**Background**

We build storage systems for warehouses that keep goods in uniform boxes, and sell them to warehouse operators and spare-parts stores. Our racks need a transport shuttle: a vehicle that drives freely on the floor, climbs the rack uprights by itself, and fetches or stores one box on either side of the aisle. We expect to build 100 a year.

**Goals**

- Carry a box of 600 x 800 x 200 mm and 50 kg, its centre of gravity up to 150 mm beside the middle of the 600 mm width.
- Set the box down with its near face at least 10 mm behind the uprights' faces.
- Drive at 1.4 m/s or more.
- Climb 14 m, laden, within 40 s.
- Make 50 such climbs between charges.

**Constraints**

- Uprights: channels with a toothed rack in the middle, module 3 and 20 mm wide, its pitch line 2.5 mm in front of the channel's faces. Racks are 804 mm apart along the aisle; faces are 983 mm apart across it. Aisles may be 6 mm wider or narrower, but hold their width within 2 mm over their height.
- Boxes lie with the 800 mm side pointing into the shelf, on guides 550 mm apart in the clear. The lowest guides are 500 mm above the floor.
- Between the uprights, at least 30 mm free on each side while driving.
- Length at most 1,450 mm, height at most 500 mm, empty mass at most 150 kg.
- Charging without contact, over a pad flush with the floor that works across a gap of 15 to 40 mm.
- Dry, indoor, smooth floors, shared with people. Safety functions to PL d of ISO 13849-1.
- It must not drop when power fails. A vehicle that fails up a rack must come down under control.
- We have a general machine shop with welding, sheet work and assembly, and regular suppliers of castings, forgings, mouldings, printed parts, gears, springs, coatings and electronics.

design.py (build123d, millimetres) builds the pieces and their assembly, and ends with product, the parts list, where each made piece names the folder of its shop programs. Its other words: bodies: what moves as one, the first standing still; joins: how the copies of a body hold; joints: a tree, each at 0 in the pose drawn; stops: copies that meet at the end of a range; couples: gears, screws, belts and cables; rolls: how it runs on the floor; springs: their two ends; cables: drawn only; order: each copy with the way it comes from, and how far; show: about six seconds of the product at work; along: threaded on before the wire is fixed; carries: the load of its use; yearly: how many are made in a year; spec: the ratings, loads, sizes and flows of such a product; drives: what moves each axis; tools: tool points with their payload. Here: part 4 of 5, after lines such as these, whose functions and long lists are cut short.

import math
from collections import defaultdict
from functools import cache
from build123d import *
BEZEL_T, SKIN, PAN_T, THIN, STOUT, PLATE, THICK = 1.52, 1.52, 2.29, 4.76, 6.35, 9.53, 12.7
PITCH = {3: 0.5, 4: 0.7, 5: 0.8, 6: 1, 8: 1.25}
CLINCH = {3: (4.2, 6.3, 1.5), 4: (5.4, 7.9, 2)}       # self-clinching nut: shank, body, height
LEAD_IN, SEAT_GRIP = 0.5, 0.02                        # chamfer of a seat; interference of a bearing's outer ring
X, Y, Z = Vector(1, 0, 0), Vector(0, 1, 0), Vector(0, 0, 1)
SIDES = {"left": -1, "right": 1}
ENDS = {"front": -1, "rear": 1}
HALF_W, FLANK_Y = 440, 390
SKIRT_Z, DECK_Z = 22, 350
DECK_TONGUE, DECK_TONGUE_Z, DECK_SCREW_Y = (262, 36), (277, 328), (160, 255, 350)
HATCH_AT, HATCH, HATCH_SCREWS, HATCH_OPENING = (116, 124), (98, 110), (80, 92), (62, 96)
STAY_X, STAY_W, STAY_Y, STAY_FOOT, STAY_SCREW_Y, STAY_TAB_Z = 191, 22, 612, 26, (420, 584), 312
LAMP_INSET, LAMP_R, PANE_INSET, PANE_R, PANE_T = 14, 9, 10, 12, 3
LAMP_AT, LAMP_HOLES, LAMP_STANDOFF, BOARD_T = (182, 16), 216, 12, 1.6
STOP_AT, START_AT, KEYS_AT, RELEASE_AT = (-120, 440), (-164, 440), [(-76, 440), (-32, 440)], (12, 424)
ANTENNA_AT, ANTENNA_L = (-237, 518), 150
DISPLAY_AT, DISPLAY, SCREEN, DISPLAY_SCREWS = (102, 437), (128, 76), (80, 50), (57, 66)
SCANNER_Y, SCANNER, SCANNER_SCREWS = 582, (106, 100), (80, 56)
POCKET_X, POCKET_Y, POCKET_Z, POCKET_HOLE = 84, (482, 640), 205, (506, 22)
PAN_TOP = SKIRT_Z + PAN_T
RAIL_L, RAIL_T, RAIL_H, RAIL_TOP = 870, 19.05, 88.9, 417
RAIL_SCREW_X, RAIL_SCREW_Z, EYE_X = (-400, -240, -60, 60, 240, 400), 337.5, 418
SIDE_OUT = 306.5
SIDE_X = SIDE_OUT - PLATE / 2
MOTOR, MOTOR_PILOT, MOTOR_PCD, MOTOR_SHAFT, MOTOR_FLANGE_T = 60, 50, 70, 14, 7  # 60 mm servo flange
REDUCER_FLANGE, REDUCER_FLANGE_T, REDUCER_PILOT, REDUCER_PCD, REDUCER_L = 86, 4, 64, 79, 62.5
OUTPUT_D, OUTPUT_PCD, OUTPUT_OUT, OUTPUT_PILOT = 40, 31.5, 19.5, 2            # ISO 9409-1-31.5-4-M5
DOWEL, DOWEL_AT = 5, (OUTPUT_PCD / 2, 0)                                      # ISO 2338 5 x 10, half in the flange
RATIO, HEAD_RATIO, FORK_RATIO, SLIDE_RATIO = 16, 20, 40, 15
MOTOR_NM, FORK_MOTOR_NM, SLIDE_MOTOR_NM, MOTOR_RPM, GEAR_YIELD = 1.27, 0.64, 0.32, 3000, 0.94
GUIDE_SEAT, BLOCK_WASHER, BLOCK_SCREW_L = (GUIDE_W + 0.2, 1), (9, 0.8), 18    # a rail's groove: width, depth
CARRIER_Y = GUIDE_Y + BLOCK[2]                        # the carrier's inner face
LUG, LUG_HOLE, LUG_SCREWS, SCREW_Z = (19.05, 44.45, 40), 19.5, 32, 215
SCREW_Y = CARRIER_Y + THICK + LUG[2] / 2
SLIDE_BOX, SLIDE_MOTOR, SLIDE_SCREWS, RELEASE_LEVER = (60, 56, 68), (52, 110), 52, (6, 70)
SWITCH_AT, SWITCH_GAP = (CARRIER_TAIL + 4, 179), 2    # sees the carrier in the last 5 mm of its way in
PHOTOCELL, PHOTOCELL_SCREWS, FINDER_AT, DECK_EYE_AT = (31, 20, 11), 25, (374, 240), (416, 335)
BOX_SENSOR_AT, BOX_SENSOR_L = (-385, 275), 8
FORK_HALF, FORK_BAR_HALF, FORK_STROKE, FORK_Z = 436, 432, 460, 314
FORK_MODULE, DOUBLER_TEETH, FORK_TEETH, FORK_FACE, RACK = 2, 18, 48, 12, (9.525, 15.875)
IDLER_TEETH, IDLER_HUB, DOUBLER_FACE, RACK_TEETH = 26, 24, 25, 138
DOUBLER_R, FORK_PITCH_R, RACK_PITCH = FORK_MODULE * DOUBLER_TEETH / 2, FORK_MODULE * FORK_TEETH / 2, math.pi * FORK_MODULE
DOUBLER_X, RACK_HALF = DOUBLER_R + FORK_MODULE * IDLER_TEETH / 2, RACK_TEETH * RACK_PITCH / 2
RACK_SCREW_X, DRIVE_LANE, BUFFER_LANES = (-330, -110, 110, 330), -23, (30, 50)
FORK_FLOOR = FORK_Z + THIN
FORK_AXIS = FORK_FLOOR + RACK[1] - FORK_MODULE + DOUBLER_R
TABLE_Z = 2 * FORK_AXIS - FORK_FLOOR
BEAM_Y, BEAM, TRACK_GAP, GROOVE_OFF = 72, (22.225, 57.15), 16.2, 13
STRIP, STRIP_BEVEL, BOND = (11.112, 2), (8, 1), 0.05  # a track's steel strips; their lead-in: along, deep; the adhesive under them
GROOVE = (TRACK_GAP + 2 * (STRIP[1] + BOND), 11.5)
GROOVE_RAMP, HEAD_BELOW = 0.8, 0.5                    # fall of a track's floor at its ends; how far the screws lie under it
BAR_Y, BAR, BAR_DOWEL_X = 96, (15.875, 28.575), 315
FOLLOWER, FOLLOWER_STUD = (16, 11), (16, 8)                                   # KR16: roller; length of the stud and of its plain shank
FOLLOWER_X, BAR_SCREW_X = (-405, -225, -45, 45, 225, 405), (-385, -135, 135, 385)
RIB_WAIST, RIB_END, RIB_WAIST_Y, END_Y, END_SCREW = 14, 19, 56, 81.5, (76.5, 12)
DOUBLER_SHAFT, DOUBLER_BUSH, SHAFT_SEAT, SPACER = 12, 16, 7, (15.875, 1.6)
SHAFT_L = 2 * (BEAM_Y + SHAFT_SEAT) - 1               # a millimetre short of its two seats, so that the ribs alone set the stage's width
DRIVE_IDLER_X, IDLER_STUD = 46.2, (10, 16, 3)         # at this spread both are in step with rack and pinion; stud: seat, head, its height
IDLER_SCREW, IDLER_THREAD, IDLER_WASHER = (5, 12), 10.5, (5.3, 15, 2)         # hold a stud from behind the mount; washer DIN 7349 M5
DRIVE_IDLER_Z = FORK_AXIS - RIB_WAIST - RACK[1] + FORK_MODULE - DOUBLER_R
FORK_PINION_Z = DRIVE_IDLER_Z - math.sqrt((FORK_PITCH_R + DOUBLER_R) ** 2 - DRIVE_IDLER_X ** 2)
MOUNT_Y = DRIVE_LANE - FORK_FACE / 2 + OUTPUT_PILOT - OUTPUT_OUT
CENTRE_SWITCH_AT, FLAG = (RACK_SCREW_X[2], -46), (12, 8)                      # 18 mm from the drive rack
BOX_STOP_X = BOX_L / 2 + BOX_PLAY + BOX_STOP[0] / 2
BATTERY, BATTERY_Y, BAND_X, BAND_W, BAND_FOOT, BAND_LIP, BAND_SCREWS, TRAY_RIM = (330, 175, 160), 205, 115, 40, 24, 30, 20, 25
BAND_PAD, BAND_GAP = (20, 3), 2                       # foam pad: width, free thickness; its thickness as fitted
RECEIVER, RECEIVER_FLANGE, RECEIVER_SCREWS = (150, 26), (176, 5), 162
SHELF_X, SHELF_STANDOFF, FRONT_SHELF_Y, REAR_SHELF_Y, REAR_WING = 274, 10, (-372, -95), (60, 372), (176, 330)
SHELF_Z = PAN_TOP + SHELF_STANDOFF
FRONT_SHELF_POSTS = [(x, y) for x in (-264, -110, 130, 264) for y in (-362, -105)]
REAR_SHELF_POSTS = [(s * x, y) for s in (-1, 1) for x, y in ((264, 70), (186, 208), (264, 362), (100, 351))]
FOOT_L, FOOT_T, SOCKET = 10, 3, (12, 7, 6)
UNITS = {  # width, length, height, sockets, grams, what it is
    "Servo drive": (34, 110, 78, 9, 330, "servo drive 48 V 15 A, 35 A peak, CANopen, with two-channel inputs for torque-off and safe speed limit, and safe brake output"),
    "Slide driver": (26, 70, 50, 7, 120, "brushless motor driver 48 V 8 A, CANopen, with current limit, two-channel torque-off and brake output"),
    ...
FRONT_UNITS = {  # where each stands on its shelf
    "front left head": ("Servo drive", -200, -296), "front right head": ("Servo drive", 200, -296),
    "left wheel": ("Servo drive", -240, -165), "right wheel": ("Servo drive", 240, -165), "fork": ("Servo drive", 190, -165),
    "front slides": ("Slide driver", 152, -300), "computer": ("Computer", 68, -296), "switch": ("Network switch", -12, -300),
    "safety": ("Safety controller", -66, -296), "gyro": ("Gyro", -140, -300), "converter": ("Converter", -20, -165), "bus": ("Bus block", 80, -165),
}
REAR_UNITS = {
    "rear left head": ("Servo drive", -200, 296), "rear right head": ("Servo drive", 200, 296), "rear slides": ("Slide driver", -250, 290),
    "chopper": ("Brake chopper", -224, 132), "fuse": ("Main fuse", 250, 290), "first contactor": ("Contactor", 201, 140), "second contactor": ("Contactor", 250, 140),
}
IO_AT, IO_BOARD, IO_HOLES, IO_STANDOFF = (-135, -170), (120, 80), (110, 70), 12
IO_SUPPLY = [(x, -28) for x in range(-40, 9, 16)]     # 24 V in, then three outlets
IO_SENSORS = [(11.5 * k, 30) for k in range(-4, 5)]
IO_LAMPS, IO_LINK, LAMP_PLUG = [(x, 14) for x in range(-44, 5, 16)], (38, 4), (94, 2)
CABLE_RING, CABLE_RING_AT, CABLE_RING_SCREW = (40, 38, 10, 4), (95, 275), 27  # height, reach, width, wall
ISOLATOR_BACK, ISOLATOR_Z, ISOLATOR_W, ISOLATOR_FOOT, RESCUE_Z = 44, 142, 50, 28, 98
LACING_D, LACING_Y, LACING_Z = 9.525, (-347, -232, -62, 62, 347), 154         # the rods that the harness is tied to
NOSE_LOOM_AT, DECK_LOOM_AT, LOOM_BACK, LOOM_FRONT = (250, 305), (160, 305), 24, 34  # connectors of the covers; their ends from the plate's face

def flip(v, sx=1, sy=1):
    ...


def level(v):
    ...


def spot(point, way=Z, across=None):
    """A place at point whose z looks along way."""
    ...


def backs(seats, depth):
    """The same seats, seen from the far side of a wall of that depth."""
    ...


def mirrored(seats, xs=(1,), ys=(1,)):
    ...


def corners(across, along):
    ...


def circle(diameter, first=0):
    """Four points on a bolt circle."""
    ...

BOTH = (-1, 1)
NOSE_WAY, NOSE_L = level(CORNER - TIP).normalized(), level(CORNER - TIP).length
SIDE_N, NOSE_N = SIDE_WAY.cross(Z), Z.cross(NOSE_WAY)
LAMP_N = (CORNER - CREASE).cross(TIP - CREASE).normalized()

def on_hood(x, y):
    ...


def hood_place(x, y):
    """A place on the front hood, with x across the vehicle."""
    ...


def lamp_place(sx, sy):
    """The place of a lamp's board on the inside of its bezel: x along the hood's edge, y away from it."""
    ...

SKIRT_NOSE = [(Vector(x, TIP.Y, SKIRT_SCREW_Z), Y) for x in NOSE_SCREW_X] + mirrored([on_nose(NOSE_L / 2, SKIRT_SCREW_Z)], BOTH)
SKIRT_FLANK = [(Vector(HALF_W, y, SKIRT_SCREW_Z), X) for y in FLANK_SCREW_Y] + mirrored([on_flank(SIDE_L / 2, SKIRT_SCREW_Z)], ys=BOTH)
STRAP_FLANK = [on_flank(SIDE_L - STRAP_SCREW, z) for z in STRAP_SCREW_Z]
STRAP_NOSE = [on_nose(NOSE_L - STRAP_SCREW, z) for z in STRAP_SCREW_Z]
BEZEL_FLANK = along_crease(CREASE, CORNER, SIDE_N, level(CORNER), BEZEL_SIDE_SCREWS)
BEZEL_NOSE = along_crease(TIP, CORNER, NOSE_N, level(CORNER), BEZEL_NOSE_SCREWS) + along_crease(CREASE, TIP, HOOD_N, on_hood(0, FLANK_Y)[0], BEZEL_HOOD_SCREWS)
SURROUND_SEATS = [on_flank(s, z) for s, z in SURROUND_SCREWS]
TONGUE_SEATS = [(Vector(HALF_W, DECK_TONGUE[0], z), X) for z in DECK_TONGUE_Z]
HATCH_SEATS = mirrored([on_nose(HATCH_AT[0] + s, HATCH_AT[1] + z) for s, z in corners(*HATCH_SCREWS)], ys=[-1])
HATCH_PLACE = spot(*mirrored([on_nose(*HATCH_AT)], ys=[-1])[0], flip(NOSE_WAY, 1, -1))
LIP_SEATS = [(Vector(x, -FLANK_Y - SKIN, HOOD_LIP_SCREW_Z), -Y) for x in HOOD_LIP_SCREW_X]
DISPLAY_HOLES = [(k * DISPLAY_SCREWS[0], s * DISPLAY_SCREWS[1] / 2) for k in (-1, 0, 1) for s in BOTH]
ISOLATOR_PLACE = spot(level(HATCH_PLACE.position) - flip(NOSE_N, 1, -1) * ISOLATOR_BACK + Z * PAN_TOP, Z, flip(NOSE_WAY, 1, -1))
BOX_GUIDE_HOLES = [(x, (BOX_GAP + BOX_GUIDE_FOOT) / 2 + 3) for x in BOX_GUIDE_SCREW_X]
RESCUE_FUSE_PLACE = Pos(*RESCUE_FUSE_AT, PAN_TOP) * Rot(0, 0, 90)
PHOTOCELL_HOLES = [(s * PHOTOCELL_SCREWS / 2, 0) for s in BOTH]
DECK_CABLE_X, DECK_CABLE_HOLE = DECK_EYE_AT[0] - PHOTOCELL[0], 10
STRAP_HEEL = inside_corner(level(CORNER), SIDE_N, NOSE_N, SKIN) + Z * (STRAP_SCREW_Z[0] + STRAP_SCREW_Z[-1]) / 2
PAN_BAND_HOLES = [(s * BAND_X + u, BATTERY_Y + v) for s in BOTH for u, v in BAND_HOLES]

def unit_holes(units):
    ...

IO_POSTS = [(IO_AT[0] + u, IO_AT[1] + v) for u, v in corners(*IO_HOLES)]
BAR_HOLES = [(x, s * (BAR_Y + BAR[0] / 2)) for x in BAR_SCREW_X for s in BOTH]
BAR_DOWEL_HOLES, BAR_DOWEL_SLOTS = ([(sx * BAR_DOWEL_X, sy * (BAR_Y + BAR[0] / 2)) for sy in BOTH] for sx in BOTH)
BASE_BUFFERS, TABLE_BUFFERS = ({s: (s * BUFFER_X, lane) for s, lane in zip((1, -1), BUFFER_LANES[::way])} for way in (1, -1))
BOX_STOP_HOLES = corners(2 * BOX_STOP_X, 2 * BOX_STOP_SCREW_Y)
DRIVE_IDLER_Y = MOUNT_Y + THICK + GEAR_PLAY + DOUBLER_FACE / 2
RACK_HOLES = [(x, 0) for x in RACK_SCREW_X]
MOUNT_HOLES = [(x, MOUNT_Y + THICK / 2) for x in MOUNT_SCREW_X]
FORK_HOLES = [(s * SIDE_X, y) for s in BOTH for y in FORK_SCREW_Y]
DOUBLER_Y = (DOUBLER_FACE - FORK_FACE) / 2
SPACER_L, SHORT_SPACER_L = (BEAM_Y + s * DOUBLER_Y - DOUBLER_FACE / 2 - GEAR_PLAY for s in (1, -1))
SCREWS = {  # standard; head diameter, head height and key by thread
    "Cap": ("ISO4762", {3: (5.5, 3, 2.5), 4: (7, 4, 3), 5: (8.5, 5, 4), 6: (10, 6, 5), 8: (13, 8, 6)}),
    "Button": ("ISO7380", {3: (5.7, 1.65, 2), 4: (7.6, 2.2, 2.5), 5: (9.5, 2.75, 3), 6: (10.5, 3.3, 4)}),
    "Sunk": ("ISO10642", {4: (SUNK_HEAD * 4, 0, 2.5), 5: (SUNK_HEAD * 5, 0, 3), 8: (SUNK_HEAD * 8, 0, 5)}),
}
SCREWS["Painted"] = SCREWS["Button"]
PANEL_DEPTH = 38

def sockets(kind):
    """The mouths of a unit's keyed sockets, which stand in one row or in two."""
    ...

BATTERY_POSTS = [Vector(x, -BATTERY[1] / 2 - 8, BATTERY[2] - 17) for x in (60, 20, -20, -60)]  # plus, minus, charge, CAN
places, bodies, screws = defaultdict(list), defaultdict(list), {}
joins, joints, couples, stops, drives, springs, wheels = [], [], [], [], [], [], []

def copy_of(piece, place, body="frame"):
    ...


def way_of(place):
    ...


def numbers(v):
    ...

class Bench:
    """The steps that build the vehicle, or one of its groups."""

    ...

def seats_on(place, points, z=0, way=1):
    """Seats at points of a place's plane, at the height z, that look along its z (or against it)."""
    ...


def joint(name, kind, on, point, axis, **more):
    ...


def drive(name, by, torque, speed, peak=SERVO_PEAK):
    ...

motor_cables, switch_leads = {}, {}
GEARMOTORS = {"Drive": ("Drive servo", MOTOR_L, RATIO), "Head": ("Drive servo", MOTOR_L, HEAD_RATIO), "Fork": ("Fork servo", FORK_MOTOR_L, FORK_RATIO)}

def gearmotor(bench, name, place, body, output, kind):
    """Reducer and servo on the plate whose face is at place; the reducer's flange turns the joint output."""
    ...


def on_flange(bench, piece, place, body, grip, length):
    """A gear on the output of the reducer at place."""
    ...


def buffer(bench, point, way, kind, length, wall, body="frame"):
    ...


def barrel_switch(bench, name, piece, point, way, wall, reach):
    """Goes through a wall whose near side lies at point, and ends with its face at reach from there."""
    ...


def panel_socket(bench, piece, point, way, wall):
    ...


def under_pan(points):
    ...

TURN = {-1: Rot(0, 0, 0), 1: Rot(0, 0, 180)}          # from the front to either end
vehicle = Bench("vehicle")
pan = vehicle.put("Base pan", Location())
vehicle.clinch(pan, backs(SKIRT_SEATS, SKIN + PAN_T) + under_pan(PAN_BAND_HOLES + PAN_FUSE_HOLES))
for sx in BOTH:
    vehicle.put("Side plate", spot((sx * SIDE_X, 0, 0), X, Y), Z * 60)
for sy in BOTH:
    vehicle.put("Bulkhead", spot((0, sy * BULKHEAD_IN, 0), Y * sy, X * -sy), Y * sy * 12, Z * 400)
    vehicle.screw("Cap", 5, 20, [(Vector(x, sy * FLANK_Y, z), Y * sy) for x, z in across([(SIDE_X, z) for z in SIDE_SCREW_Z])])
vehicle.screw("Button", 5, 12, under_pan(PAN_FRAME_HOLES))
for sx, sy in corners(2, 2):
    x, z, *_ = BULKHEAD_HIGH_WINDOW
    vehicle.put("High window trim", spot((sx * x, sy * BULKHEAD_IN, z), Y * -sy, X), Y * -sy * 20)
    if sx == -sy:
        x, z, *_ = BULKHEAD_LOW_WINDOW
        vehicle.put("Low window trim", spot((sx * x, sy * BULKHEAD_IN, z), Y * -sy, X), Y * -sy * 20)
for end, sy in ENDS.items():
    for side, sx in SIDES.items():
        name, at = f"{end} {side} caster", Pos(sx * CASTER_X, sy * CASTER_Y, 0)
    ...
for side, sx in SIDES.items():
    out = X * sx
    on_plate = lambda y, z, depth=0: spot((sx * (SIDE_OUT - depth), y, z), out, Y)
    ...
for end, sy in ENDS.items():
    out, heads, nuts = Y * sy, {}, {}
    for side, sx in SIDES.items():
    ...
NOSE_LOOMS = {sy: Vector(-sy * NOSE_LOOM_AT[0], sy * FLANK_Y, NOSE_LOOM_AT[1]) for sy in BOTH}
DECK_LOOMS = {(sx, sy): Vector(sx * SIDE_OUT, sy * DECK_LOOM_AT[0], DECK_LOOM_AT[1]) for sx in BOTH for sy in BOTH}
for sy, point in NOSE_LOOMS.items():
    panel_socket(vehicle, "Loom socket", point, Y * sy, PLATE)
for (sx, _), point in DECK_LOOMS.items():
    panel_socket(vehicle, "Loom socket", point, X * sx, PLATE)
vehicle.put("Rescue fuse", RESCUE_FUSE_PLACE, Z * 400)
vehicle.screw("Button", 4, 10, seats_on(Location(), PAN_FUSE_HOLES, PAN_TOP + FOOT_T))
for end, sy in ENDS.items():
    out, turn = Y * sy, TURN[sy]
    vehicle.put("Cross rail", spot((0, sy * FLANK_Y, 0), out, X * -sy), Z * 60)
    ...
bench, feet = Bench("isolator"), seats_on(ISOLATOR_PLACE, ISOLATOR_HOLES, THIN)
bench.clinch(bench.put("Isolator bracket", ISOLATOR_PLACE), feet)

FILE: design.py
ISOLATOR_WAY = flip(NOSE_N, 1, -1)
ISOLATOR_AT = level(ISOLATOR_PLACE.position) + Z * ISOLATOR_Z - ISOLATOR_WAY * THIN
bench.put("Isolator", spot(ISOLATOR_AT, ISOLATOR_WAY, flip(NOSE_WAY, 1, -1)), -ISOLATOR_WAY * 35)
bench.each("Panel nut", [(ISOLATOR_AT + ISOLATOR_WAY * THIN, ISOLATOR_WAY)], 30)
panel_socket(bench, "Rescue socket", RESCUE_AT := level(ISOLATOR_PLACE.position) + Z * RESCUE_Z, ISOLATOR_WAY, THIN)
vehicle.mount(bench, Z * 400)
vehicle.screw("Button", 4, 12, backs(feet, THIN + PAN_T))

# ---- supply and controls
vehicle.put("Charging receiver", Pos(0, 0, PAN_TOP), Z * 400)
vehicle.screw("Button", 4, 8, under_pan(corners(RECEIVER_SCREWS, RECEIVER_SCREWS)))
for end, posts, units in (("Front", FRONT_SHELF_POSTS, FRONT_UNITS), ("Rear", REAR_SHELF_POSTS, REAR_UNITS)):
    bench, at = Bench(f"{end.lower()} shelf"), Pos(0, 0, SHELF_Z)
    plate = bench.put(f"{end} shelf", at)
    bench.standoffs(plate, 4, SHELF_STANDOFF, seats_on(at, posts, 0, -1))
    bench.clinch(plate, seats_on(at, unit_holes(units), -SKIN, -1))
    if end == "Front":
        bench.standoffs(plate, 3, IO_STANDOFF, seats_on(at, IO_POSTS, -SKIN))
        bench.put("IO board", IO_PLACE := at * Pos(*IO_AT, IO_STANDOFF - SKIN), Z * 20)
        bench.screw("Button", 3, 8, seats_on(IO_PLACE, corners(*IO_HOLES), BOARD_T))
    bench.step([copy_of(kind, at * Pos(x, y, 0)) for kind, x, y in units.values()], Z * 120)
    bench.screw("Button", 4, 8, seats_on(at, unit_holes(units), FOOT_T))
    vehicle.mount(bench, Z * 30, Y * -20 * ENDS[end.lower()], Z * 400)
    vehicle.screw("Button", 4, 10, under_pan(posts))
for y in sorted(LACING_Y, key=abs, reverse=True):
    vehicle.put("Lacing rod", spot((0, y, LACING_Z), X), Y * -y, Z * 300)
    vehicle.screw("Button", 4, 16, [(Vector(sx * SIDE_OUT, y, LACING_Z), X * sx) for sx in BOTH])
BATTERY_PLACE = Pos(0, BATTERY_Y, PAN_TOP + SKIN)
vehicle.put("Battery tray", Pos(0, BATTERY_Y, PAN_TOP), Z * 400)
vehicle.put("Battery", BATTERY_PLACE, Z * 400)
for end, sy in ENDS.items():
    for side, sx in SIDES.items():
        bench, at = Bench(f"{end} {side} battery band"), BATTERY_PLACE * Pos(sx * BAND_X, 0, 0) * TURN[sy]
        band = bench.put("Battery band", at)
        joins.append([bench.put("Battery pad", at * Pos(0, BAND_LIP - (BATTERY[1] + BAND_PAD[0]) / 2 - 4, BATTERY[2] + BAND_GAP), -Z * 10), band, "glue"])
        vehicle.mount(bench, Z * 400)
vehicle.screw("Button", 4, 10, seats_on(Location(), PAN_BAND_HOLES, PAN_TOP + 2 * SKIN))
for sx, sy in corners(2, 2):
    ring = spot((sx * (SIDE_OUT - PLATE), sy * CABLE_RING_AT[0], CABLE_RING_AT[1]), X * -sx, Y * -sx)
    vehicle.put("Cable ring", ring, X * -sx * 20)
    vehicle.screw("Button", 5, 12, seats_on(ring, [(0, CABLE_RING_SCREW)], CABLE_RING[3]))

# ---- fork
FORK_CENTRE = Vector(0, 0, FORK_AXIS)
middle = joint("fork", "slide", "frame", FORK_CENTRE, X, range=[-FORK_STROKE, FORK_STROKE])
table = joint("fork table", "slide", middle, Z * TABLE_Z, X, range=[-FORK_STROKE, FORK_STROKE])
pinion = joint("fork pinion", "hinge", "frame", Vector(0, DRIVE_LANE, FORK_PINION_Z), Y)
fork, floor = Bench("fork"), Pos(0, 0, FORK_Z)


def loose_gear(bench, name, piece, on, point, tooth):
    """A bushed gear that comes in from +y, with a tooth that points the given way. Gives its joint and its copy."""
    small, hinge = Bench(name), joint(name, "hinge", on, point, Y)
    gear = small.put(piece, spot(point, Y, tooth), body=hinge)
    joins.append([small.put("Doubler bush", spot(point - Y * DOUBLER_FACE / 2, Y), Y * 30, body=hinge), gear, "press"])
    bench.mount(small, Y * 100)
    return hinge, gear


fork.put("Fork base", floor)
fixed_rack = fork.put("Rack", Pos(0, 0, FORK_FLOOR), Z * 30)
fork.screw("Button", 4, 12, seats_on(floor, RACK_HOLES, 0, -1))
base_buffers = {s: buffer(fork, Vector(*at, FORK_FLOOR), Z, "Cap", 12, THIN) for s, at in BASE_BUFFERS.items()}
barrel_switch(fork, "fork", "Fork switch", Vector(*CENTRE_SWITCH_AT, FORK_Z), Z, THIN, FORK_AXIS - RIB_WAIST - FLAG[1] - SWITCH_GAP - FORK_Z)
bench, at = Bench("fork drive"), spot((0, MOUNT_Y, FORK_PINION_Z), Y, -X)
mount = bench.put("Fork mount", at)
fork_servo = gearmotor(bench, "fork", reducer := at * Rot(0, 0, 180), "frame", pinion, "Fork")
fork_pinion = on_flange(bench, "Fork pinion", reducer, pinion, FORK_FACE, 16)
drive_idlers, turn = {}, math.remainder(DRIVE_IDLER_X, RACK_PITCH) / DOUBLER_R
for side, sx in SIDES.items():
    point = Vector(sx * DRIVE_IDLER_X, DRIVE_IDLER_Y, DRIVE_IDLER_Z)
    drive_idlers[sx] = loose_gear(bench, f"{side} fork drive gear", "Doubler", "frame", point, Vector(-sx * math.sin(turn), 0, math.cos(turn)))
    joins.append([bench.put("Idler stud", spot((point.X, MOUNT_Y + THICK, point.Z), Y), Y * 50), mount, "press"])
behind = [(Vector(sx * DRIVE_IDLER_X, MOUNT_Y, DRIVE_IDLER_Z), -Y) for sx in BOTH]
bench.each("Stud washer", behind, 15)
bench.screw("Button", *IDLER_SCREW, [(point + way * IDLER_WASHER[2], way) for point, way in behind])
fork.mount(bench, -Z * 30)
fork.screw("Cap", 5, 16, seats_on(floor, MOUNT_HOLES, THIN))


def lined_beam(end, sy):
    """A beam with the four strips of its tracks."""
    small, y = Bench(f"{end} fork beam"), BEAM_Y + BEAM[0] - GROOVE[1] + STRIP[0] / 2
    beam = small.put("Fork beam", spot(FORK_CENTRE + Y * sy * BEAM_Y, Y * sy, X), body=middle)
    for track, flank in corners(2 * GROOVE_OFF, 2):
        at = spot(FORK_CENTRE + Y * sy * y + Z * (track + flank * (TRACK_GAP / 2 + STRIP[1])), Z * -flank, X)
        joins.append([small.put("Track strip", at, Y * sy * 20, body=middle), beam, "glue"])
    return small


bench = Bench("middle stage")
beam_seats = lambda sy: [(Vector(x, sy * (BEAM_Y + BEAM[0] - GROOVE[1] - HEAD_BELOW), FORK_AXIS + s * GROOVE_OFF), Y * sy) for x in RACK_SCREW_X for s in BOTH]
bench.mount(lined_beam("front", -1))
bench.step([copy_of("Fork rib", spot(FORK_CENTRE + X * x, X, Y), middle) for x in RACK_SCREW_X], Y * 30)
bench.screw("Sunk", 5, 20, beam_seats(-1), middle)
shafts = [FORK_CENTRE + X * k * DOUBLER_X for k in (-1, 0, 1)]
bench.each("Doubler shaft", [(point, Y) for point in shafts], 30, middle)
bench.each("Doubler spacer", [(point - Y * BEAM_Y, Y) for point in shafts], 160, middle)
doublers = {sx: loose_gear(bench, f"{side} fork doubler", "Doubler", middle, shafts[1 + sx] + Y * DOUBLER_Y, Z) for side, sx in SIDES.items()}
idler, idler_gear = loose_gear(bench, "fork idler", "Idler", middle, FORK_CENTRE + Y * DOUBLER_Y, X)
bench.each("Short spacer", [(point + Y * (BEAM_Y - SHORT_SPACER_L), Y) for point in shafts], 80, middle)
bench.mount(lined_beam("rear", 1), Y * 30)
bench.screw("Sunk", 5, 20, beam_seats(1), middle)
fork_ends = {}
for sx in BOTH:
    at = spot(FORK_CENTRE + X * sx * (FORK_BAR_HALF + STOUT / 2), X * -sx, Y)
    fork_ends[sx] = bench.put("Fork end", at, X * sx * 30, body=middle)
    bench.screw("Button", 4, 16, seats_on(at, corners(2 * END_SCREW[0], 2 * END_SCREW[1]), -STOUT / 2, -1), middle)
drive_rack = bench.put("Rack", spot((0, DRIVE_LANE, FORK_AXIS - RIB_WAIST), -Z, X), -Z * 30, body=middle)
bench.screw("Cap", 4, 35, [(Vector(x, DRIVE_LANE, FORK_AXIS + RIB_WAIST), Z) for x in RACK_SCREW_X], middle)
bench.put("Fork flag", Pos(*CENTRE_SWITCH_AT, FORK_AXIS - RIB_WAIST - FLAG[1]), -Z * 20, body=middle)
bench.screw("Cap", 4, 35, [(Vector(*CENTRE_SWITCH_AT, FORK_AXIS + RIB_WAIST), Z)], middle)
fork.mount(bench, Z * 40)

bars = {}


def roller_bars(onto, level_name, body, face, up):
    """The two bars of the base or of the table, whose rollers go into the tracks from the sides."""
    for end, sy in ENDS.items():
        bench = Bench(f"{level_name} {end} roller bar")
        bars[up, sy] = bench.put("Roller bar", spot((0, sy * (BAR_Y + BAR[0] / 2), face), Z * up, X * sy * up), body=body)
        for k, x in enumerate(FOLLOWER_X, 1):
            at = spot((x, sy * BAR_Y, FORK_AXIS - up * GROOVE_OFF), Y * -sy)
            roller = joint(f"{level_name} {end} fork roller {k}", "hinge", body, (at * Pos(0, 0, FOLLOWER[1] / 2)).position, Y)
            bench.step([copy_of("Cam follower stud", at, body), copy_of("Cam follower roller", at, roller)], Y * -sy * 20)
        onto.mount(bench, Y * sy * 50, Z * 100)


def bar_dowels(onto, face, up, body):
    """Pressed through the base or the table into its roller bars, they set the thrust pads' play. A bar's second dowel stands in a slot, and holds it sideways only."""
    for x, y in BAR_DOWEL_HOLES + BAR_DOWEL_SLOTS:
        joins.append([onto.put("Dowel", spot((x, y, face), Z * up), Z * -up * 15, body=body), bars[up, math.copysign(1, y)], "press"])


roller_bars(fork, "lower", "frame", FORK_FLOOR, 1)
bar_dowels(fork, FORK_Z, 1, "frame")
fork.screw("Cap", 5, 16, seats_on(floor, BAR_HOLES, 0, -1))
vehicle.mount(fork, Z * 220)
vehicle.screw("Cap", 5, 16, seats_on(floor, FORK_HOLES, THIN))

# ---- decks
for end, sy in ENDS.items():
    bench = Bench(f"{end} deck")
    deck = bench.put("Deck", TURN[-sy])
    bench.clinch(deck, backs(mirrored(TONGUE_SEATS, BOTH, [sy]), 2 * SKIN))
    for sx in BOTH:
        at = spot((sx * DECK_EYE_AT[0], sy * DECK_EYE_AT[1], DECK_Z), Z, X * sx)
        bench.clinch(deck, seats_on(at, PHOTOCELL_HOLES, -SKIN, -1), 3)
        bench.put("Photocell", at, Z * 20)
        bench.screw("Button", 3, 16, seats_on(at, PHOTOCELL_HOLES, PHOTOCELL[2]))
        bench.put("Deck grommet", Pos(sx * DECK_CABLE_X, sy * DECK_EYE_AT[1], DECK_Z), Z * 10)
    bench.clinch(deck, seats_on(TURN[-sy], BOX_GUIDE_HOLES, DECK_Z - SKIN, -1))
    bench.put("Box guide", TURN[-sy], Z * 30)
    bench.screw("Button", 4, 8, seats_on(TURN[-sy], BOX_GUIDE_HOLES, DECK_Z + SKIN))
    at = TURN[-sy] * Pos(*BOX_SENSOR_AT, DECK_Z - SKIN)
    bench.put("Box sensor", at, -Z * 45)
    bench.each("Thin nut M8x1", seats_on(at, [(0, 0)], SKIN), 30)
    vehicle.mount(bench, Z * 160)
    vehicle.screw("Button", 4, 10, [(Vector(sx * SIDE_X, sy * y, DECK_Z), Z) for sx in BOTH for y in DECK_SCREW_Y])
    vehicle.each("Loom plug", [(DECK_LOOMS[sx, sy], X * sx) for sx in BOTH], 20)

# ---- the fork's table, whose wings lie over the decks
roller_bars(vehicle, "upper", table, TABLE_Z, -1)
bench, top = Bench("table"), Pos(0, 0, TABLE_Z)
table_plate = bench.put("Fork table", top, body=table)
table_rack = bench.put("Rack", spot(Z * TABLE_Z, -Z, X), -Z * 30, body=table)
bench.screw("Sunk", 4, 12, seats_on(top, RACK_HOLES, THIN), table)
table_buffers = {s: buffer(bench, Vector(*at, TABLE_Z), -Z, "Sunk", 12, THIN, table) for s, at in TABLE_BUFFERS.items()}
bench.step([copy_of("Box stop", spot((sx * BOX_STOP_X, 0, TABLE_Z + THIN), Z, X * sx), table) for sx in BOTH], Z * 20)
bench.screw("Button", 5, 16, seats_on(top, BOX_STOP_HOLES, 0, -1), table)
vehicle.mount(bench, Z * 100)
bar_dowels(vehicle, TABLE_Z + THIN, -1, table)
vehicle.screw("Sunk", 5, 16, seats_on(top, BAR_HOLES, THIN), table)
DOUBLER_MM = math.radians(DOUBLER_R)
couples += [{"follows": hinge, "drive": middle, "ratio": 1 / DOUBLER_MM, "between": [gear, rack]}
            for (hinge, gear), rack in ((drive_idlers[1], drive_rack), (doublers[-1], fixed_rack))]
couples += [{"follows": pinion, "drive": drive_idlers[1][0], "ratio": -DOUBLER_TEETH / FORK_TEETH, "between": [fork_pinion, drive_idlers[1][1]]},
            {"follows": drive_idlers[-1][0], "drive": pinion, "ratio": -FORK_TEETH / DOUBLER_TEETH, "between": [drive_idlers[-1][1], fork_pinion]},
            {"follows": idler, "drive": doublers[-1][0], "ratio": -DOUBLER_TEETH / IDLER_TEETH, "between": [idler_gear, doublers[-1][1]]},
            {"follows": doublers[1][0], "drive": idler, "ratio": -IDLER_TEETH / DOUBLER_TEETH, "between": [doublers[1][1], idler_gear]},
            {"follows": table, "drive": doublers[1][0], "ratio": DOUBLER_MM, "between": [table_rack, doublers[1][1]]}]
stops += [{"joint": middle, "at": s * FORK_STROKE, "between": [fork_ends[-s], base_buffers[s]]} for s in BOTH]
stops += [{"joint": table, "at": s * FORK_STROKE, "between": [fork_ends[s], table_buffers[-s]]} for s in BOTH]
drive(middle, fork_servo, FORK_MOTOR_NM * FORK_RATIO * GEAR_YIELD * 0.98 * 1000 / FORK_PITCH_R, math.radians(6 * MOTOR_RPM / FORK_RATIO) * FORK_PITCH_R)

# ---- skins
for side, sx in SIDES.items():
    bench, turn = Bench(f"{side} flank"), TURN[-sx]
    flank = bench.put("Flank", turn)
    bench.clinch(flank, backs(mirrored(BEZEL_FLANK + SURROUND_SEATS, [sx], BOTH), SKIN))
    for end, sy in ENDS.items():
        bench.put("Surround A" if sx == sy else "Surround B", turn, X * sx * 20)
        bench.screw("Painted", 4, 8, [(point + way * SKIN, way) for point, way in mirrored(SURROUND_SEATS, [sx], [sy])])
        small = Bench(f"{end} {side} corner strap")
        over = Location() if sx == sy else Pos(Z * STRAP_HEEL.Z) * Rot(180, 0, 0) * Pos(Z * -STRAP_HEEL.Z)
        small.clinch(small.put("Corner strap", turn * over), backs(mirrored(STRAP_FLANK + STRAP_NOSE, [sx], [sy]), 2 * SKIN))
        bench.mount(small, flip(SIDE_N, sx, sy) * -20)
        bench.screw("Painted", 4, 8, mirrored(STRAP_FLANK, [sx], [sy]))
    vehicle.mount(bench, X * sx * 120)
    vehicle.screw("Button", 4, 8, mirrored(SKIRT_FLANK + mirrored(TONGUE_SEATS, ys=BOTH), [sx]))

for end, sy in ENDS.items():
    bench, turn = Bench(f"{end} nose"), TURN[sy]
    shell = bench.put(f"{end.capitalize()} nose", turn)
    bench.clinch(shell, backs(mirrored(BEZEL_NOSE, BOTH, [sy]) + (HATCH_SEATS if sy < 0 else []), SKIN))
    fittings = [(["Stop switch", "Stop head"], STOP_AT)]
    if sy < 0:
        fittings += [(["Start button"], START_AT), (["Release button"], RELEASE_AT)] + [(["Key switch", "Key barrel", "Switch key"], at) for at in KEYS_AT]
    for pieces, at in fittings:
        at = turn * hood_place(*at)
        bench.step([copy_of(piece, at) for piece in pieces], way_of(at) * 45)
        bench.each("Panel nut", seats_on(at, [(0, 0)], -SKIN, -1), 45)
    if sy < 0:
        at = hood_place(*ANTENNA_AT)
        bench.put("Antenna", at, way_of(at) * 20)
        bench.each("Thin nut M6", seats_on(at, [(0, 0)], -SKIN, -1), 15)
        at = hood_place(*DISPLAY_AT)
        bench.put("Display", at, way_of(at) * -20)
        bench.put("Display bezel", at, way_of(at) * 20)
        bench.screw("Button", 3, 8, seats_on(at, DISPLAY_HOLES, BEZEL_T))
        bench.put("Hatch", HATCH_PLACE, way_of(HATCH_PLACE) * 20)
        bench.screw("Painted", 4, 8, seats_on(HATCH_PLACE, corners(*HATCH_SCREWS), SKIN))
    vehicle.mount(bench, Z * 420)
    vehicle.screw("Button", 4, 8, mirrored(SKIRT_NOSE + [on_hood(sx * STAY_X, y) for sx in BOTH for y in STAY_SCREW_Y], ys=[sy]))
    vehicle.screw("Painted", 4, 8, mirrored(STRAP_NOSE, BOTH, [sy]))
    vehicle.screw("Button", 4, 10, mirrored(LIP_SEATS, ys=[-sy]))
    way_in = [Y * 25, Vector(0, 40, -22), Vector(85, 35, -25), LAMP_N * 100]  # under the hood, from the lamp's opening
    vehicle.put("Loom plug", spot(NOSE_LOOMS[sy], Y * sy), *[flip(move, -sy, sy) for move in way_in])

    for side, sx in SIDES.items():
        bench, at = Bench(f"{end} {side} lamp"), lamp_place(sx, sy)
        holes, normal = [(s * LAMP_HOLES / 2, 0) for s in BOTH], way_of(at)
        frame = bench.put("Bezel A" if sx == sy else "Bezel B", TURN[-sx])
        bench.standoffs(frame, 3, LAMP_STANDOFF, seats_on(at, holes, BEZEL_T, -1))
        joins.append([bench.put("Lamp pane", at * Pos(0, 0, -PANE_T / 2) * Rot(0, 0 if sx == sy else 180, 0), normal * -20), frame, "glue"])
        board = at * Pos(0, 0, BEZEL_T - LAMP_STANDOFF - BOARD_T)
        bench.put("Lamp board", board, normal * -20)
        bench.screw("Button", 3, 8, seats_on(board, holes, 0, -1))
        vehicle.mount(bench, normal * 80)
        vehicle.screw("Button", 4, 8, [(point + way * BEZEL_T, way) for point, way in mirrored(BEZEL_FLANK + BEZEL_NOSE, [sx], [sy])])

vehicle.step([copy_of("Lifting eye", Pos(x, y, RAIL_TOP)) for x, y in corners(2 * EYE_X, 2 * FLANK_Y - RAIL_T)], Z * 20)

# ================================================================ cables
# Supply rails
#   48 V, 60 A: battery - main fuse - isolator - two contactors in series - bus block (10 mm2). The bus block has a 15 A fuse for each of the seven
#     servo drives (2.5 mm2, 10 A rated and 30 A for a second), both slide drivers and the brake chopper. Climbing laden takes 25 A in all.
#   48 V, 15 A: a service trolley - rescue socket - rescue fuse - the isolator's second input (2.5 mm2). The isolator takes the battery or the trolley, never both,
#     so the socket is dead in service, and the stop buttons cut the trolley's current as they do the battery's.
#   48 V, 20 A: charging receiver to the battery's charge socket (2 x 4 mm2), which its management board guards.
#   24 V, 10 A, of which 5 A are used: converter (fed ahead of the contactors, switched on by the first key) - IO board - computer, safety controller,
#     network switch, lamps, sensors.
# Loads and inputs
#   Wheel, head and fork servos and slide motors: each has its own drive, a motor cable (phases and 24 V brake) and an encoder cable. Only its drive lifts a brake.
#   One CAN line runs from the computer through all nine drives; the last one terminates it.
#   Seven of the safety controller's eight outputs are used: two for the contactors; four for the enable lines of wheels, heads, slides and fork (two torque-off
#     channels and 24 V for the brakes); one for the creep line. Unless both its channels are high, each head drive holds itself to 30 mm/s, by its own safe encoder.
#   Stop buttons, key switches, start and brake-release buttons, scanners, two floor switches, four mesh switches, four slide switches and the fork's switch:
#     safety controller, on two channels each. Each switch must let go once in every stroke of its axis; one that sticks stops the vehicle.
#   A stop brakes all axes along a ramp; then the controller drops torque-off, brakes and both contactors. On the floor, the release button frees wheels and fork.
#   Scanners also feed the computer through the network switch. Display, antenna, gyro, both box sensors and the battery's CAN: computer.
# Interlocks: the safety controller enables a group of drives only as follows.
#   Wheels: the fork is home and all four slide switches see their heads drawn in. While the wheels are enabled, slides, heads and fork are not.
#   Slides: both floor switches see their arms pressed up, and the fork is home. Off the floor the screws are dead, braked and self-locking, so no head can come in.
#   Heads: on the floor, or with three mesh switches on. They creep unless the fork is home and all four are on. With three, the vehicle only comes down.
#   Fork: four mesh switches on, so that the racks take its moment; with three it only comes home.
#   A mesh switch is sure to see its upright up to 3.2 mm, which leaves 1.7 mm for roll and for steps in the upright, and sure not to from 6 mm: tip on tip it is 7.5 mm away.
#   The heads' absolute encoders and the tilt sensor keep the vehicle level. At 3 mm of skew, or a fault of one drive, all four stop and their brakes close.
# Rescue: the vehicle never runs down on lifted brakes.
#   If the battery or the main fuse has failed, it creeps down level on its own four drives, fed by the trolley; the chopper takes the 60 W.
#   If a head, its drive or a controller has failed, the brakes stay shut. A hoist takes the vehicle by its four lifting eyes. Through a lamp's opening at each end,
#     the slide motor's brake is latched open by its lever and the screw is wound in with a hexagon key; the vehicle then comes down on the hoist, clear of the racks.
# Each nose and each side of a deck has one plug; lamps and antenna are plugged in at their own ends. The harness is tied to the lacing rods and runs in the cable rings.
cables = []
POWER, MINUS, MOTOR_CABLE, SIGNAL, DATA, SAFETY = "#c0281e rubber", "black rubber", "#e8731a rubber", "#77797c rubber", "#2c8a48 rubber", "#d8b810 rubber"
HARNESS_Z, HARNESS_STEP, WINDOW_Z, INSIDE_Y, LOOP_Z = 163, 7, 262, 357, 300
UNIT_AT = {**FRONT_UNITS, **REAR_UNITS}
GROUPS = {"wheels": ["left wheel", "right wheel"], "heads": ["front left head", "rear left head", "rear right head", "front right head"], "slides": ["front slides", "rear slides"], "fork": ["fork"]}
CAN_LINE = ["front slides", "front right head", "fork", "right wheel", "rear right head", "rear left head", "rear slides", "left wheel", "front left head"]
SUPPLY_IN, ENABLE_IN, CAN_IN, CREEP_IN = 2, 3, 5, 7   # a drive's sockets after those of motor and encoder; each line goes on from the next one


def bend_radius(d):
    return 3.4 * d


def round_corners(d, points, moving=None, free=1):
    """The way along points, with round corners. Its first free points lie on the body moving, the others on the frame."""
    points = [Vector(p) for p in points]
    ways = [(b - a).normalized() for a, b in zip(points, points[1:])]
    through = [[moving or "frame", numbers(points[0]), numbers(ways[0])]]
    for k, (corner, a, b) in enumerate(zip(points[1:], ways, ways[1:]), 1):
        back, body = bend_radius(d) * math.tan(math.radians(a.get_angle(b) / 2)), moving if moving and k < free else "frame"
        through += [[body, numbers(corner - a * back), numbers(a)], [body, numbers(corner + b * back), numbers(b)]] * (back > 0.2)
    return through + [["frame", numbers(points[-1]), numbers(ways[-1])]]


def cable(d, finish, *points, moving=None, free=1):
    cables.append({"d": d, "finish": finish, "through": round_corners(d, points, moving, free)})


def head_cable(d, finish, head, on_head, on_frame):
    """Leaves a head toward the middle, rises, and arches over to a leg that is tied at the end rod. The arch has a radius of 45 mm or more,
    and some 300 mm of free cable for a span of 130 to 170 mm, so the head's stroke only leans it over."""
    start, leg = Vector(on_head[-1]), Vector(on_frame[0])
    riser = Vector(math.copysign(abs(leg.X) + 22, leg.X), start.Y, LOOP_Z)
    top = ["frame", numbers((riser + level(leg) + Z * LOOP_Z) / 2), numbers(level(leg - riser).normalized())]
    moving = [[head, point, way] for _, point, way in round_corners(d, on_head)]
    fixed = round_corners(d, [level(leg) + Z * (LOOP_Z - abs(leg.Y - start.Y) / 2), *on_frame])
    cables.append({"d": d, "finish": finish, "through": moving + [top] + fixed})


def socket(unit, k):
    """Sockets count from the nearer bulkhead."""
    kind, x, y = UNIT_AT[unit]
    return Vector(x, y, SHELF_Z) + flip(sockets(kind)[k], 1, -math.copysign(1, y))


def io_socket(at):
    return (IO_PLACE * Pos(*at, BOARD_T)).position


def laced(above, end, d, z=None):
    """The corners from the harness, at the x and y of above, into the socket at end. A long way across runs along a lacing rod."""
    z, room, aside = z or HARNESS_Z + HARNESS_STEP * (len(cables) % 4), 2.05 * bend_radius(d), HARNESS_STEP * (len(cables) // 4 % 3 - 1)
    start, last = level(above) + Z * z, level(end) + Z * z
    if abs(last.X - start.X) < 100 and (last - start).length > room:
        return [start, last, end]
    rods = [y + aside for y in LACING_Y[1:-1] if min(abs(y + aside - start.Y), abs(y + aside - last.Y)) > room]
    y = min(rods, key=lambda y: round(abs(y - start.Y) + abs(y - last.Y)))
    return [start, Vector(start.X, y, z), Vector(last.X, y, z), last, end]


def link(d, finish, a, b):
    """A cable from socket to socket."""
    cable(d, finish, a, *laced(a, b, d))


def chain(d, finish, start, units, inlet):
    """A line that is looped through the drives, one after the other."""
    for tail, unit in zip([start] + [socket(unit, inlet + 1) for unit in units[:-1]], units):
        link(d, finish, tail, socket(unit, inlet))


def from_loom(d, finish, point, way, end, dz=0):
    """From the back of a cover's socket down to the harness."""
    tail = point - way * LOOM_BACK + Z * dz
    corner = tail - way * (22 + dz)
    cable(d, finish, tail, corner, *laced(corner, end, d))


LANES = {sx: [(sx * (SIDE_OUT - PLATE - reach), CABLE_RING_AT[1] + dz) for reach in reaches for dz in (-8, 0, 8)] for sx, reaches in ((-1, (16, 24)), (1, (16,)))}


def along_the_side(sx, start, end, d):
    """From just inside a bulkhead, through the cable rings of one side and down to the harness. This leaves the battery free to be lifted out."""
    (x, z), start = LANES[sx].pop(), Vector(start)
    drop = Vector(x, math.copysign(CABLE_RING_AT[0] + 30 + z - CABLE_RING_AT[1], -start.Y), z)
    return [(x, start.Y, start.Z), (x, math.copysign(2 * CABLE_RING_AT[0], start.Y), z), drop, *laced(drop, end, d)]


def from_the_nose(sy, x, z, end, d):
    """Through an upper window of the bulkhead, to a socket on the front shelf."""
    inside = Vector(x, sy * INSIDE_Y, z)
    return [inside, *(along_the_side(-1, inside, end, d) if sy > 0 else laced(inside, end, d, HARNESS_Z + 2 * HARNESS_STEP))]


# ---- supply
plus, minus, charge, can = ((BATTERY_PLACE * Pos(post)).position for post in BATTERY_POSTS)
for d, finish, post, end in ((6.5, POWER, plus, socket("fuse", 0)), (6.5, MINUS, minus, socket("bus", 12)), (4, DATA, can, socket("computer", 7))):
    cable(d, finish, post, *[(x, LACING_Y[3], post.Z) for x in (post.X, end.X)], level(end) + Z * post.Z, end)
cable(9, POWER, (charge.X, 40, PAN_TOP + RECEIVER[1]), (charge.X, 40, charge.Z), charge)
for k, end in enumerate((socket("fuse", 1), socket("first contactor", 0))):
    tail, x, z = ISOLATOR_AT - ISOLATOR_WAY * 34 + Z * (20 * k - 10), 126 - 12 * k, WINDOW_Z + 8 * k
    cable(6.5, POWER, tail, tail - ISOLATOR_WAY * 30, (x, -500, tail.Z), (x, -500, z), (x, -INSIDE_Y, z), *along_the_side(1, (x, -INSIDE_Y, z), end, 6.5))
link(6.5, POWER, socket("first contactor", 3), socket("second contactor", 0))
link(6.5, POWER, socket("second contactor", 3), socket("bus", 11))
link(6.5, POWER, socket("first contactor", 1), socket("converter", 2))
link(6.5, MINUS, socket("bus", 10), socket("converter", 1))
for k, unit in enumerate(sum(GROUPS.values(), [])):
    link(7, POWER, socket("bus", k), socket(unit, SUPPLY_IN))
link(7, POWER, socket("bus", 9), socket("chopper", 0))
fuse_in, fuse_out = ((RESCUE_FUSE_PLACE * Pos(at)).position for at in sockets("Rescue fuse"))
tail = RESCUE_AT - ISOLATOR_WAY * LOOM_BACK
for start, reach, end in ((tail + Z * 4, 24, fuse_in), (ISOLATOR_AT - ISOLATOR_WAY * 34 - flip(NOSE_WAY, 1, -1) * 14, 24, fuse_out)):
    corner = start - ISOLATOR_WAY * reach
    cable(4, POWER, start, corner, (end.X, corner.Y, start.Z), level(end) + Z * start.Z, end)
tail -= Z * 5
corner, rise = tail - ISOLATOR_WAY * 19, Vector(110, -INSIDE_Y - 5, tail.Z)
cable(4, MINUS, tail, corner, (rise.X + 40, corner.Y, tail.Z), (rise.X, -480, tail.Z), rise, *laced(rise, socket("bus", 13), 4, HARNESS_Z + 2 * HARNESS_STEP))
link(5, POWER, socket("converter", 0), io_socket(IO_SUPPLY[0]))
for at, unit in zip(IO_SUPPLY[1:], ("safety", "switch", "computer")):
    link(4, POWER, io_socket(at), socket(unit, 0))

# ---- controls
safety, sensors = [socket("safety", k) for k in range(1, UNITS["Safety controller"][3])], [io_socket(at) for at in IO_SENSORS]
link(6, SIGNAL, io_socket(IO_LINK), socket("computer", 6))
link(4, DATA, socket("gyro", 0), socket("computer", 1))
link(5, DATA, socket("computer", 2), socket("switch", 1))
link(4, DATA, socket("computer", 3), safety.pop(0))
for unit in ("first contactor", "second contactor"):
    link(4, SAFETY, safety.pop(0), socket(unit, 2))
for units in GROUPS.values():
    chain(5, SAFETY, safety.pop(0), units, ENABLE_IN)
chain(4, SAFETY, safety.pop(0), GROUPS["heads"], CREEP_IN)
chain(5, DATA, socket("computer", 10), CAN_LINE, CAN_IN)
link(4, SAFETY, switch_leads["fork"], safety.pop(0))
for side, sx in SIDES.items():
    tail = switch_leads[f"{side} floor"]
    rise = Vector(sx * (SHELF_X + 6), tail.Y - 40, tail.Z)
    cable(4, SAFETY, tail, tail - Y * 40, rise, *laced(rise, safety.pop(0), 4))

# ---- motors and the switches on the heads
for unit, plugs in motor_cables.items():
    for k, ((body, plug), d, finish) in enumerate(zip(plugs, (8, 5), (MOTOR_CABLE, DATA))):
        end, inward = socket(unit, k), X * -math.copysign(1, plug.X)
        if "head" in unit:
            head_cable(d, finish, body, [plug, plug + inward * 10], [end])
        elif "wheel" in unit:
            z = HARNESS_Z + HARNESS_STEP * (1 + k)
            cable(d, finish, plug, level(plug) + Z * z, (plug.X, end.Y, z), level(end) + Z * z, end, moving=body, free=2)
        else:
            cable(d, finish, plug, (plug.X + 60, plug.Y, plug.Z), level(end) + Z * plug.Z, end)
    if "head" in unit:
        tail, between = switch_leads[unit], (plugs[0][1] + plugs[1][1]) / 2
        corner, leg = tail + inward * 38, (socket(unit, 0) + socket(unit, 1)) / 2 - inward * 12
        head_cable(4, SAFETY, body, [tail, corner, (corner.X, between.Y, tail.Z), level(between) + Z * tail.Z], laced(leg, safety.pop(0), 4))

# ---- noses and decks
for n, (end, sy) in enumerate(ENDS.items()):
    slides, turn = f"{end} slides", TURN[sy]
    for k, finish in enumerate((MOTOR_CABLE, DATA)):
        tail, x = Vector(0, sy * (SCREW_Y - 8 * k), SCREW_Z - SLIDE_BOX[2] / 2 - SLIDE_MOTOR[1]), -sy * (150 - 8 * k)
        low, rise, target = Vector(x, tail.Y, tail.Z - 19), Vector(x, sy * (INSIDE_Y + 10), tail.Z - 19), socket(slides, k)
        cable(5, finish, tail, (0, low.Y, low.Z), low, rise, *(level(p) + Z * (HARNESS_Z + (2 + k) * HARNESS_STEP) for p in (rise, target)), target)
    for side, sx in SIDES.items():
        tail = switch_leads[f"{end} {side} slide"]
        corner = Vector(tail.X, sy * LACING_Y[-1], tail.Z)
        beside = Vector(sx * (BATTERY[0] / 2 + 12), corner.Y, tail.Z)
        cable(4, SAFETY, tail, corner, *laced(beside, safety.pop(), 4, tail.Z))
    for k, (finish, target) in enumerate(((SAFETY, safety.pop()), (DATA, socket("switch", 2 + n)))):
        plug = (turn * Pos(6 * k - 3, SCANNER[1] / 2 + 6 - SCANNER_Y, POCKET_Z + SKIN + 28)).position
        x, y, low, z = sy * (70 + 7 * k), sy * POCKET_HOLE[0], 170 - 7 * k, WINDOW_Z - 8
        cable(5, finish, plug, (plug.X, y, plug.Z), (plug.X, y, low), (x + sy * 30, y, low), (x + sy * 30, y, z), *from_the_nose(sy, x + sy * 30, z, target, 5))
    from_loom(6 if sy < 0 else 3, SAFETY, NOSE_LOOMS[sy], Y * sy, safety.pop(), 4)
    for sx in BOTH:
        x, at = sx * 150, lamp_place(sx, sy) * Pos(0, 0, BEZEL_T - LAMP_STANDOFF - BOARD_T)
        plug = min(((at * Pos(s * LAMP_PLUG[0], LAMP_PLUG[1], 0)).position for s in BOTH), key=lambda p: p.Z)
        slack = [(plug.X, sy * 570, 180), (x + sx * 30, sy * 530, 180)]  # lets the bezel come off far enough to reach its plug
        cable(4, SIGNAL, plug, plug - way_of(at) * 22, *slack, (x, sy * 490, WINDOW_Z - 8), *from_the_nose(sy, x, WINDOW_Z - 8, io_socket(IO_LAMPS[2 * n + (sx > 0)]), 4))
        tail, x, z = Vector(sx * (FINDER_AT[0] - PHOTOCELL[0] / 2), sy * (CARRIER_Y + THICK + 6), FINDER_AT[1]), sx * 140, WINDOW_Z + 16
        cable(3, SIGNAL, tail, (sx * 230, tail.Y, tail.Z), (sx * 230, sy * 530, tail.Z), (x, sy * 530, tail.Z), (x, sy * 470, z), *from_the_nose(sy, x, z, sensors.pop(), 3),
              moving=f"{end} {'left' if sx < 0 else 'right'} head", free=2)
        # A deck's leads are threaded through its grommets before their plug is crimped on.
        loom, tail = DECK_LOOMS[sx, sy], Vector(sx * (DECK_EYE_AT[0] - PHOTOCELL[0] / 2), sy * DECK_EYE_AT[1], DECK_Z + 8.5)
        leads = [([tail, Vector(sx * DECK_CABLE_X, tail.Y, tail.Z)], sensors.pop())]
        leads += [([Vector(sy * BOX_SENSOR_AT[0], sy * BOX_SENSOR_AT[1], DECK_Z - SKIN - 14)], socket("computer", 8 + n))] * (sx == -sy)
        for k, (start, target) in enumerate(leads):
            plug, below = loom + X * sx * LOOM_FRONT + Z * (5 * k - 2), level(start[-1]) + Z * (loom.Z + 5 * k - 2)
            cable(3, SIGNAL, *start, below, (below.X, plug.Y, plug.Z), plug)
            from_loom(3, SIGNAL, loom, X * sx, target, 5 * k - 2)

HOOD_LEADS = [(-1, at, PANEL_DEPTH, 3, SAFETY) for at in (START_AT, STOP_AT, *KEYS_AT, RELEASE_AT)] + [(-1, DISPLAY_AT, 22, 5, DATA), (1, STOP_AT, PANEL_DEPTH, 3, SAFETY)]
for k, (sy, at, depth, d, finish) in enumerate(HOOD_LEADS):
    tail, corner = ((TURN[sy] * hood_place(*at) * Pos(0, 0, -z)).position for z in (depth, depth + 5 * d))
    aside = Vector(math.cos(k * math.pi / 3), 0, math.sin(k * math.pi / 3)) * 5
    plug, run = NOSE_LOOMS[sy] + Y * sy * LOOM_FRONT + aside, Vector(corner.X - sy * 45, sy * (465 + 2 * k), WINDOW_Z + 8)
    cable(d, finish, tail, corner, run, (plug.X, run.Y, run.Z), plug + Y * sy * 22, plug)
from_loom(5, DATA, NOSE_LOOMS[-1], -Y, socket("computer", 4), -2)
from_loom(3, SIGNAL, NOSE_LOOMS[-1], -Y, socket("converter", 3), -7)
tail, corner = ((hood_place(*ANTENNA_AT) * Pos(0, 0, -z)).position for z in (12, 26))
cable(3, MINUS, tail, corner, (-130, corner.Y, corner.Z), *from_the_nose(-1, -130, corner.Z, socket("computer", 5), 3))


# ================================================================ the product
ORANGE, BLACK, BARE = "#f47a1f paint", "#1c1d1f paint", "aluminium"
SHEET_AL, CUT_AL = "aluminium 5052-H32", "aluminium 6061-T6"
MADE = {  # material and finish
    **dict.fromkeys(["Flank", "Front nose", "Rear nose", "Surround A", "Surround B", "Hatch", "Deck"], (SHEET_AL, ORANGE)),
    **dict.fromkeys(["Base pan", "Bezel A", "Bezel B", "Display bezel", "Scanner pocket", "Scanner guard"], (SHEET_AL, BLACK)),
    **dict.fromkeys(["Corner strap", "Hood stay", "Scanner stand", "Front shelf", "Rear shelf", "Battery tray", "Battery band", "Isolator bracket"], (SHEET_AL, BARE)),
    **dict.fromkeys(["Bulkhead", "Side plate", "Cross rail", "Swing arm", "Wheel hub", "Spring seat", "Spring block", "Carrier", "Cheek", "Head post", "Pedestal",
                     "Slide lug", "Lacing rod", "Fork base", "Fork table", "Box stop", "Roller bar", "Fork rib", "Fork mount", "Doubler spacer", "Short spacer"], (CUT_AL, BARE)),
    **dict.fromkeys(["Pivot pin", "Pinion axle", "Spacer ring", "Axle cap", "Roller stud"], ("stainless steel 303", "stainless steel")),
    **dict.fromkeys(["Pinion", "Drive gear", "Fork pinion", "Doubler", "Idler", "Idler stud", "Side roller"], ("alloy steel 42CrMo4", "steel")),
    "Fork end": ("aluminium 7075-T6", "#1c1d1f aluminium"), "Tyre": ("TPU", "#8a4a22 plastic"),
    **dict.fromkeys(["Rack", "Fork flag"], ("steel C45", "blackened steel")),
    "Fork beam": ("aluminium 7075-T6", "#55585c aluminium"), "Caster bracket": ("structural steel S355", "zinc steel"),
    "Box guide": ("stainless steel 304", "stainless steel"),
    **dict.fromkeys(["Track strip", "Wheel spring", "Head spring"], ("spring steel", "blackened steel")),
    "Lamp pane": ("acrylic", "#a8ffe0 plastic"), "Lamp board": ("FR4", "white plastic"), "IO board": ("FR4", "green plastic"),
}


def thread(d, start, end, male=False, pitch=None):
    return {"male": male, "d": d, "pitch": pitch or PITCH[d], "from": list(start), "to": list(end)}


def tapped(d, points, z0, z1):
    return [thread(d, (x, y, z0), (x, y, z1)) for x, y in points]


def bought(what, finish, grams, threads=None, **more):
    return {"bought": what, "finish": finish, "grams": grams, **({"threads": threads} if threads else {}), **more}


def gearmotor_pieces(kind, watts, grams):
    motor, _, ratio = GEARMOTORS[kind]
    servo, reducer = f"servo motor 48 V {watts} W {MOTOR_RPM} rpm with 24 V spring brake of 2.2 N m and safety-rated multi-turn encoder", f"planetary reducer 64 with output flange, {ratio}:1"
    return {motor: bought(servo, "black paint", grams - 280), f"{motor} rotor": bought(servo, "steel", 280),
            f"{kind} reducer": bought(reducer, "dark grey paint", 850, tapped(5, circle(MOTOR_PCD, 45), -REDUCER_L, 12 - REDUCER_L)),
            f"{kind} reducer output": bought(reducer, "steel", 450, tapped(5, circle(OUTPUT_PCD, 45), OUTPUT_OUT, OUTPUT_OUT - 9)),
            f"{kind} reducer input": bought(reducer, "steel", 90)}


CASTER, GUIDE = "swivel caster 75 mm, 120 kg, with ball-race swivel and polyurethane tread", "profile rail guide size 15 x 160, tapped from below, with one block"
LEAD_SCREW = "twin lead screw Tr16x4, right and left hand, with hexagon sockets and self-lubricating bronze flange nuts"
SLIDE_GEARMOTOR = f"brushless gear motor 48 V 100 W {MOTOR_RPM // SLIDE_RATIO} rpm with 24 V spring brake, latching release lever, encoder and hollow output"
STUD_THREAD = [thread(6, (0, 0, -FOLLOWER_STUD[1]), (0, 0, -FOLLOWER_STUD[0]), True)]
SOCKET_THREADS = [thread(22, (0, 0, 0), (0, 0, -17), True, 1), thread(20, (0, 0, 3), (0, 0, 14), True, 1)]
CAM_FOLLOWER, SIDE_FOLLOWER = "cam follower KR16, sealed, with cylindrical outer ring and polymer thrust pad", "cam follower KR16, sealed, with cylindrical outer ring 16 h5"
LIDAR = "safety laser scanner 24 V 4 W, PL d, Ethernet"
STOP_BUTTON, KEY_SWITCH = "emergency stop button 22 mm, 40 mm head, two break contacts", "key switch 22 mm 24 V with key"
PANEL_THREAD = [thread(22, (0, 0, 0), (0, 0, -14), True, 1)]
BOUGHT = {
    **{piece: {"bought": f"{SCREWS[kind][0]} M{d}x{length}", "finish": {"Button": "stainless steel", "Painted": ORANGE}.get(kind, "zinc steel")} for piece, (kind, d, length) in screws.items()},
    **{f"Clinch nut M{d}": {"bought": f"CLINCH M{d}"} for d in CLINCH},
    f"Standoff M3x{LAMP_STANDOFF}": {"bought": f"STANDOFF M3x{LAMP_STANDOFF}", "finish": BLACK}, f"Standoff M4x{SHELF_STANDOFF}": {"bought": f"STANDOFF M4x{SHELF_STANDOFF}"},
    "Lock nut M8": {"bought": "ISO7040 M8"}, "Thin nut M8x1": {"bought": "ISO4035 M8x1"}, "Thin nut M6": {"bought": "ISO4035 M6"},
    **{f"Bearing {size} {ring} ring": {"bought": f"BEARING {size}"} for size in (6003, 6005) for ring in ("inner", "outer")},
    **gearmotor_pieces("Drive", 400, 1650), **gearmotor_pieces("Head", 400, 1650), **gearmotor_pieces("Fork", 200, 1250),
    "Block screw": bought(f"socket cap screw M4x{BLOCK_SCREW_L} with captive washer", "zinc steel", 3, [thread(4, (0, 0, 0), (0, 0, BLOCK_WASHER[1] - BLOCK_SCREW_L), True)]),
    "Dowel": {"bought": f"ISO2338 {DOWEL}x{2 * DOWEL}"},
    "Pivot bush": bought("flanged plain bush 20 x 23 x 12", "bronze", 12, material="phosphor bronze"),

    "Doubler bush": bought("sintered bronze bush 12 x 16 x 25", "bronze", 15, material="phosphor bronze"),
    "Doubler shaft": bought(f"hardened precision shaft {DOUBLER_SHAFT} f7, cut to {SHAFT_L} +-0.2, ends chamfered {LEAD_IN}", "steel", 140),
    "Stud washer": bought("thick washer DIN 7349 M5, 5.3 x 15 x 2", "zinc steel", 2),
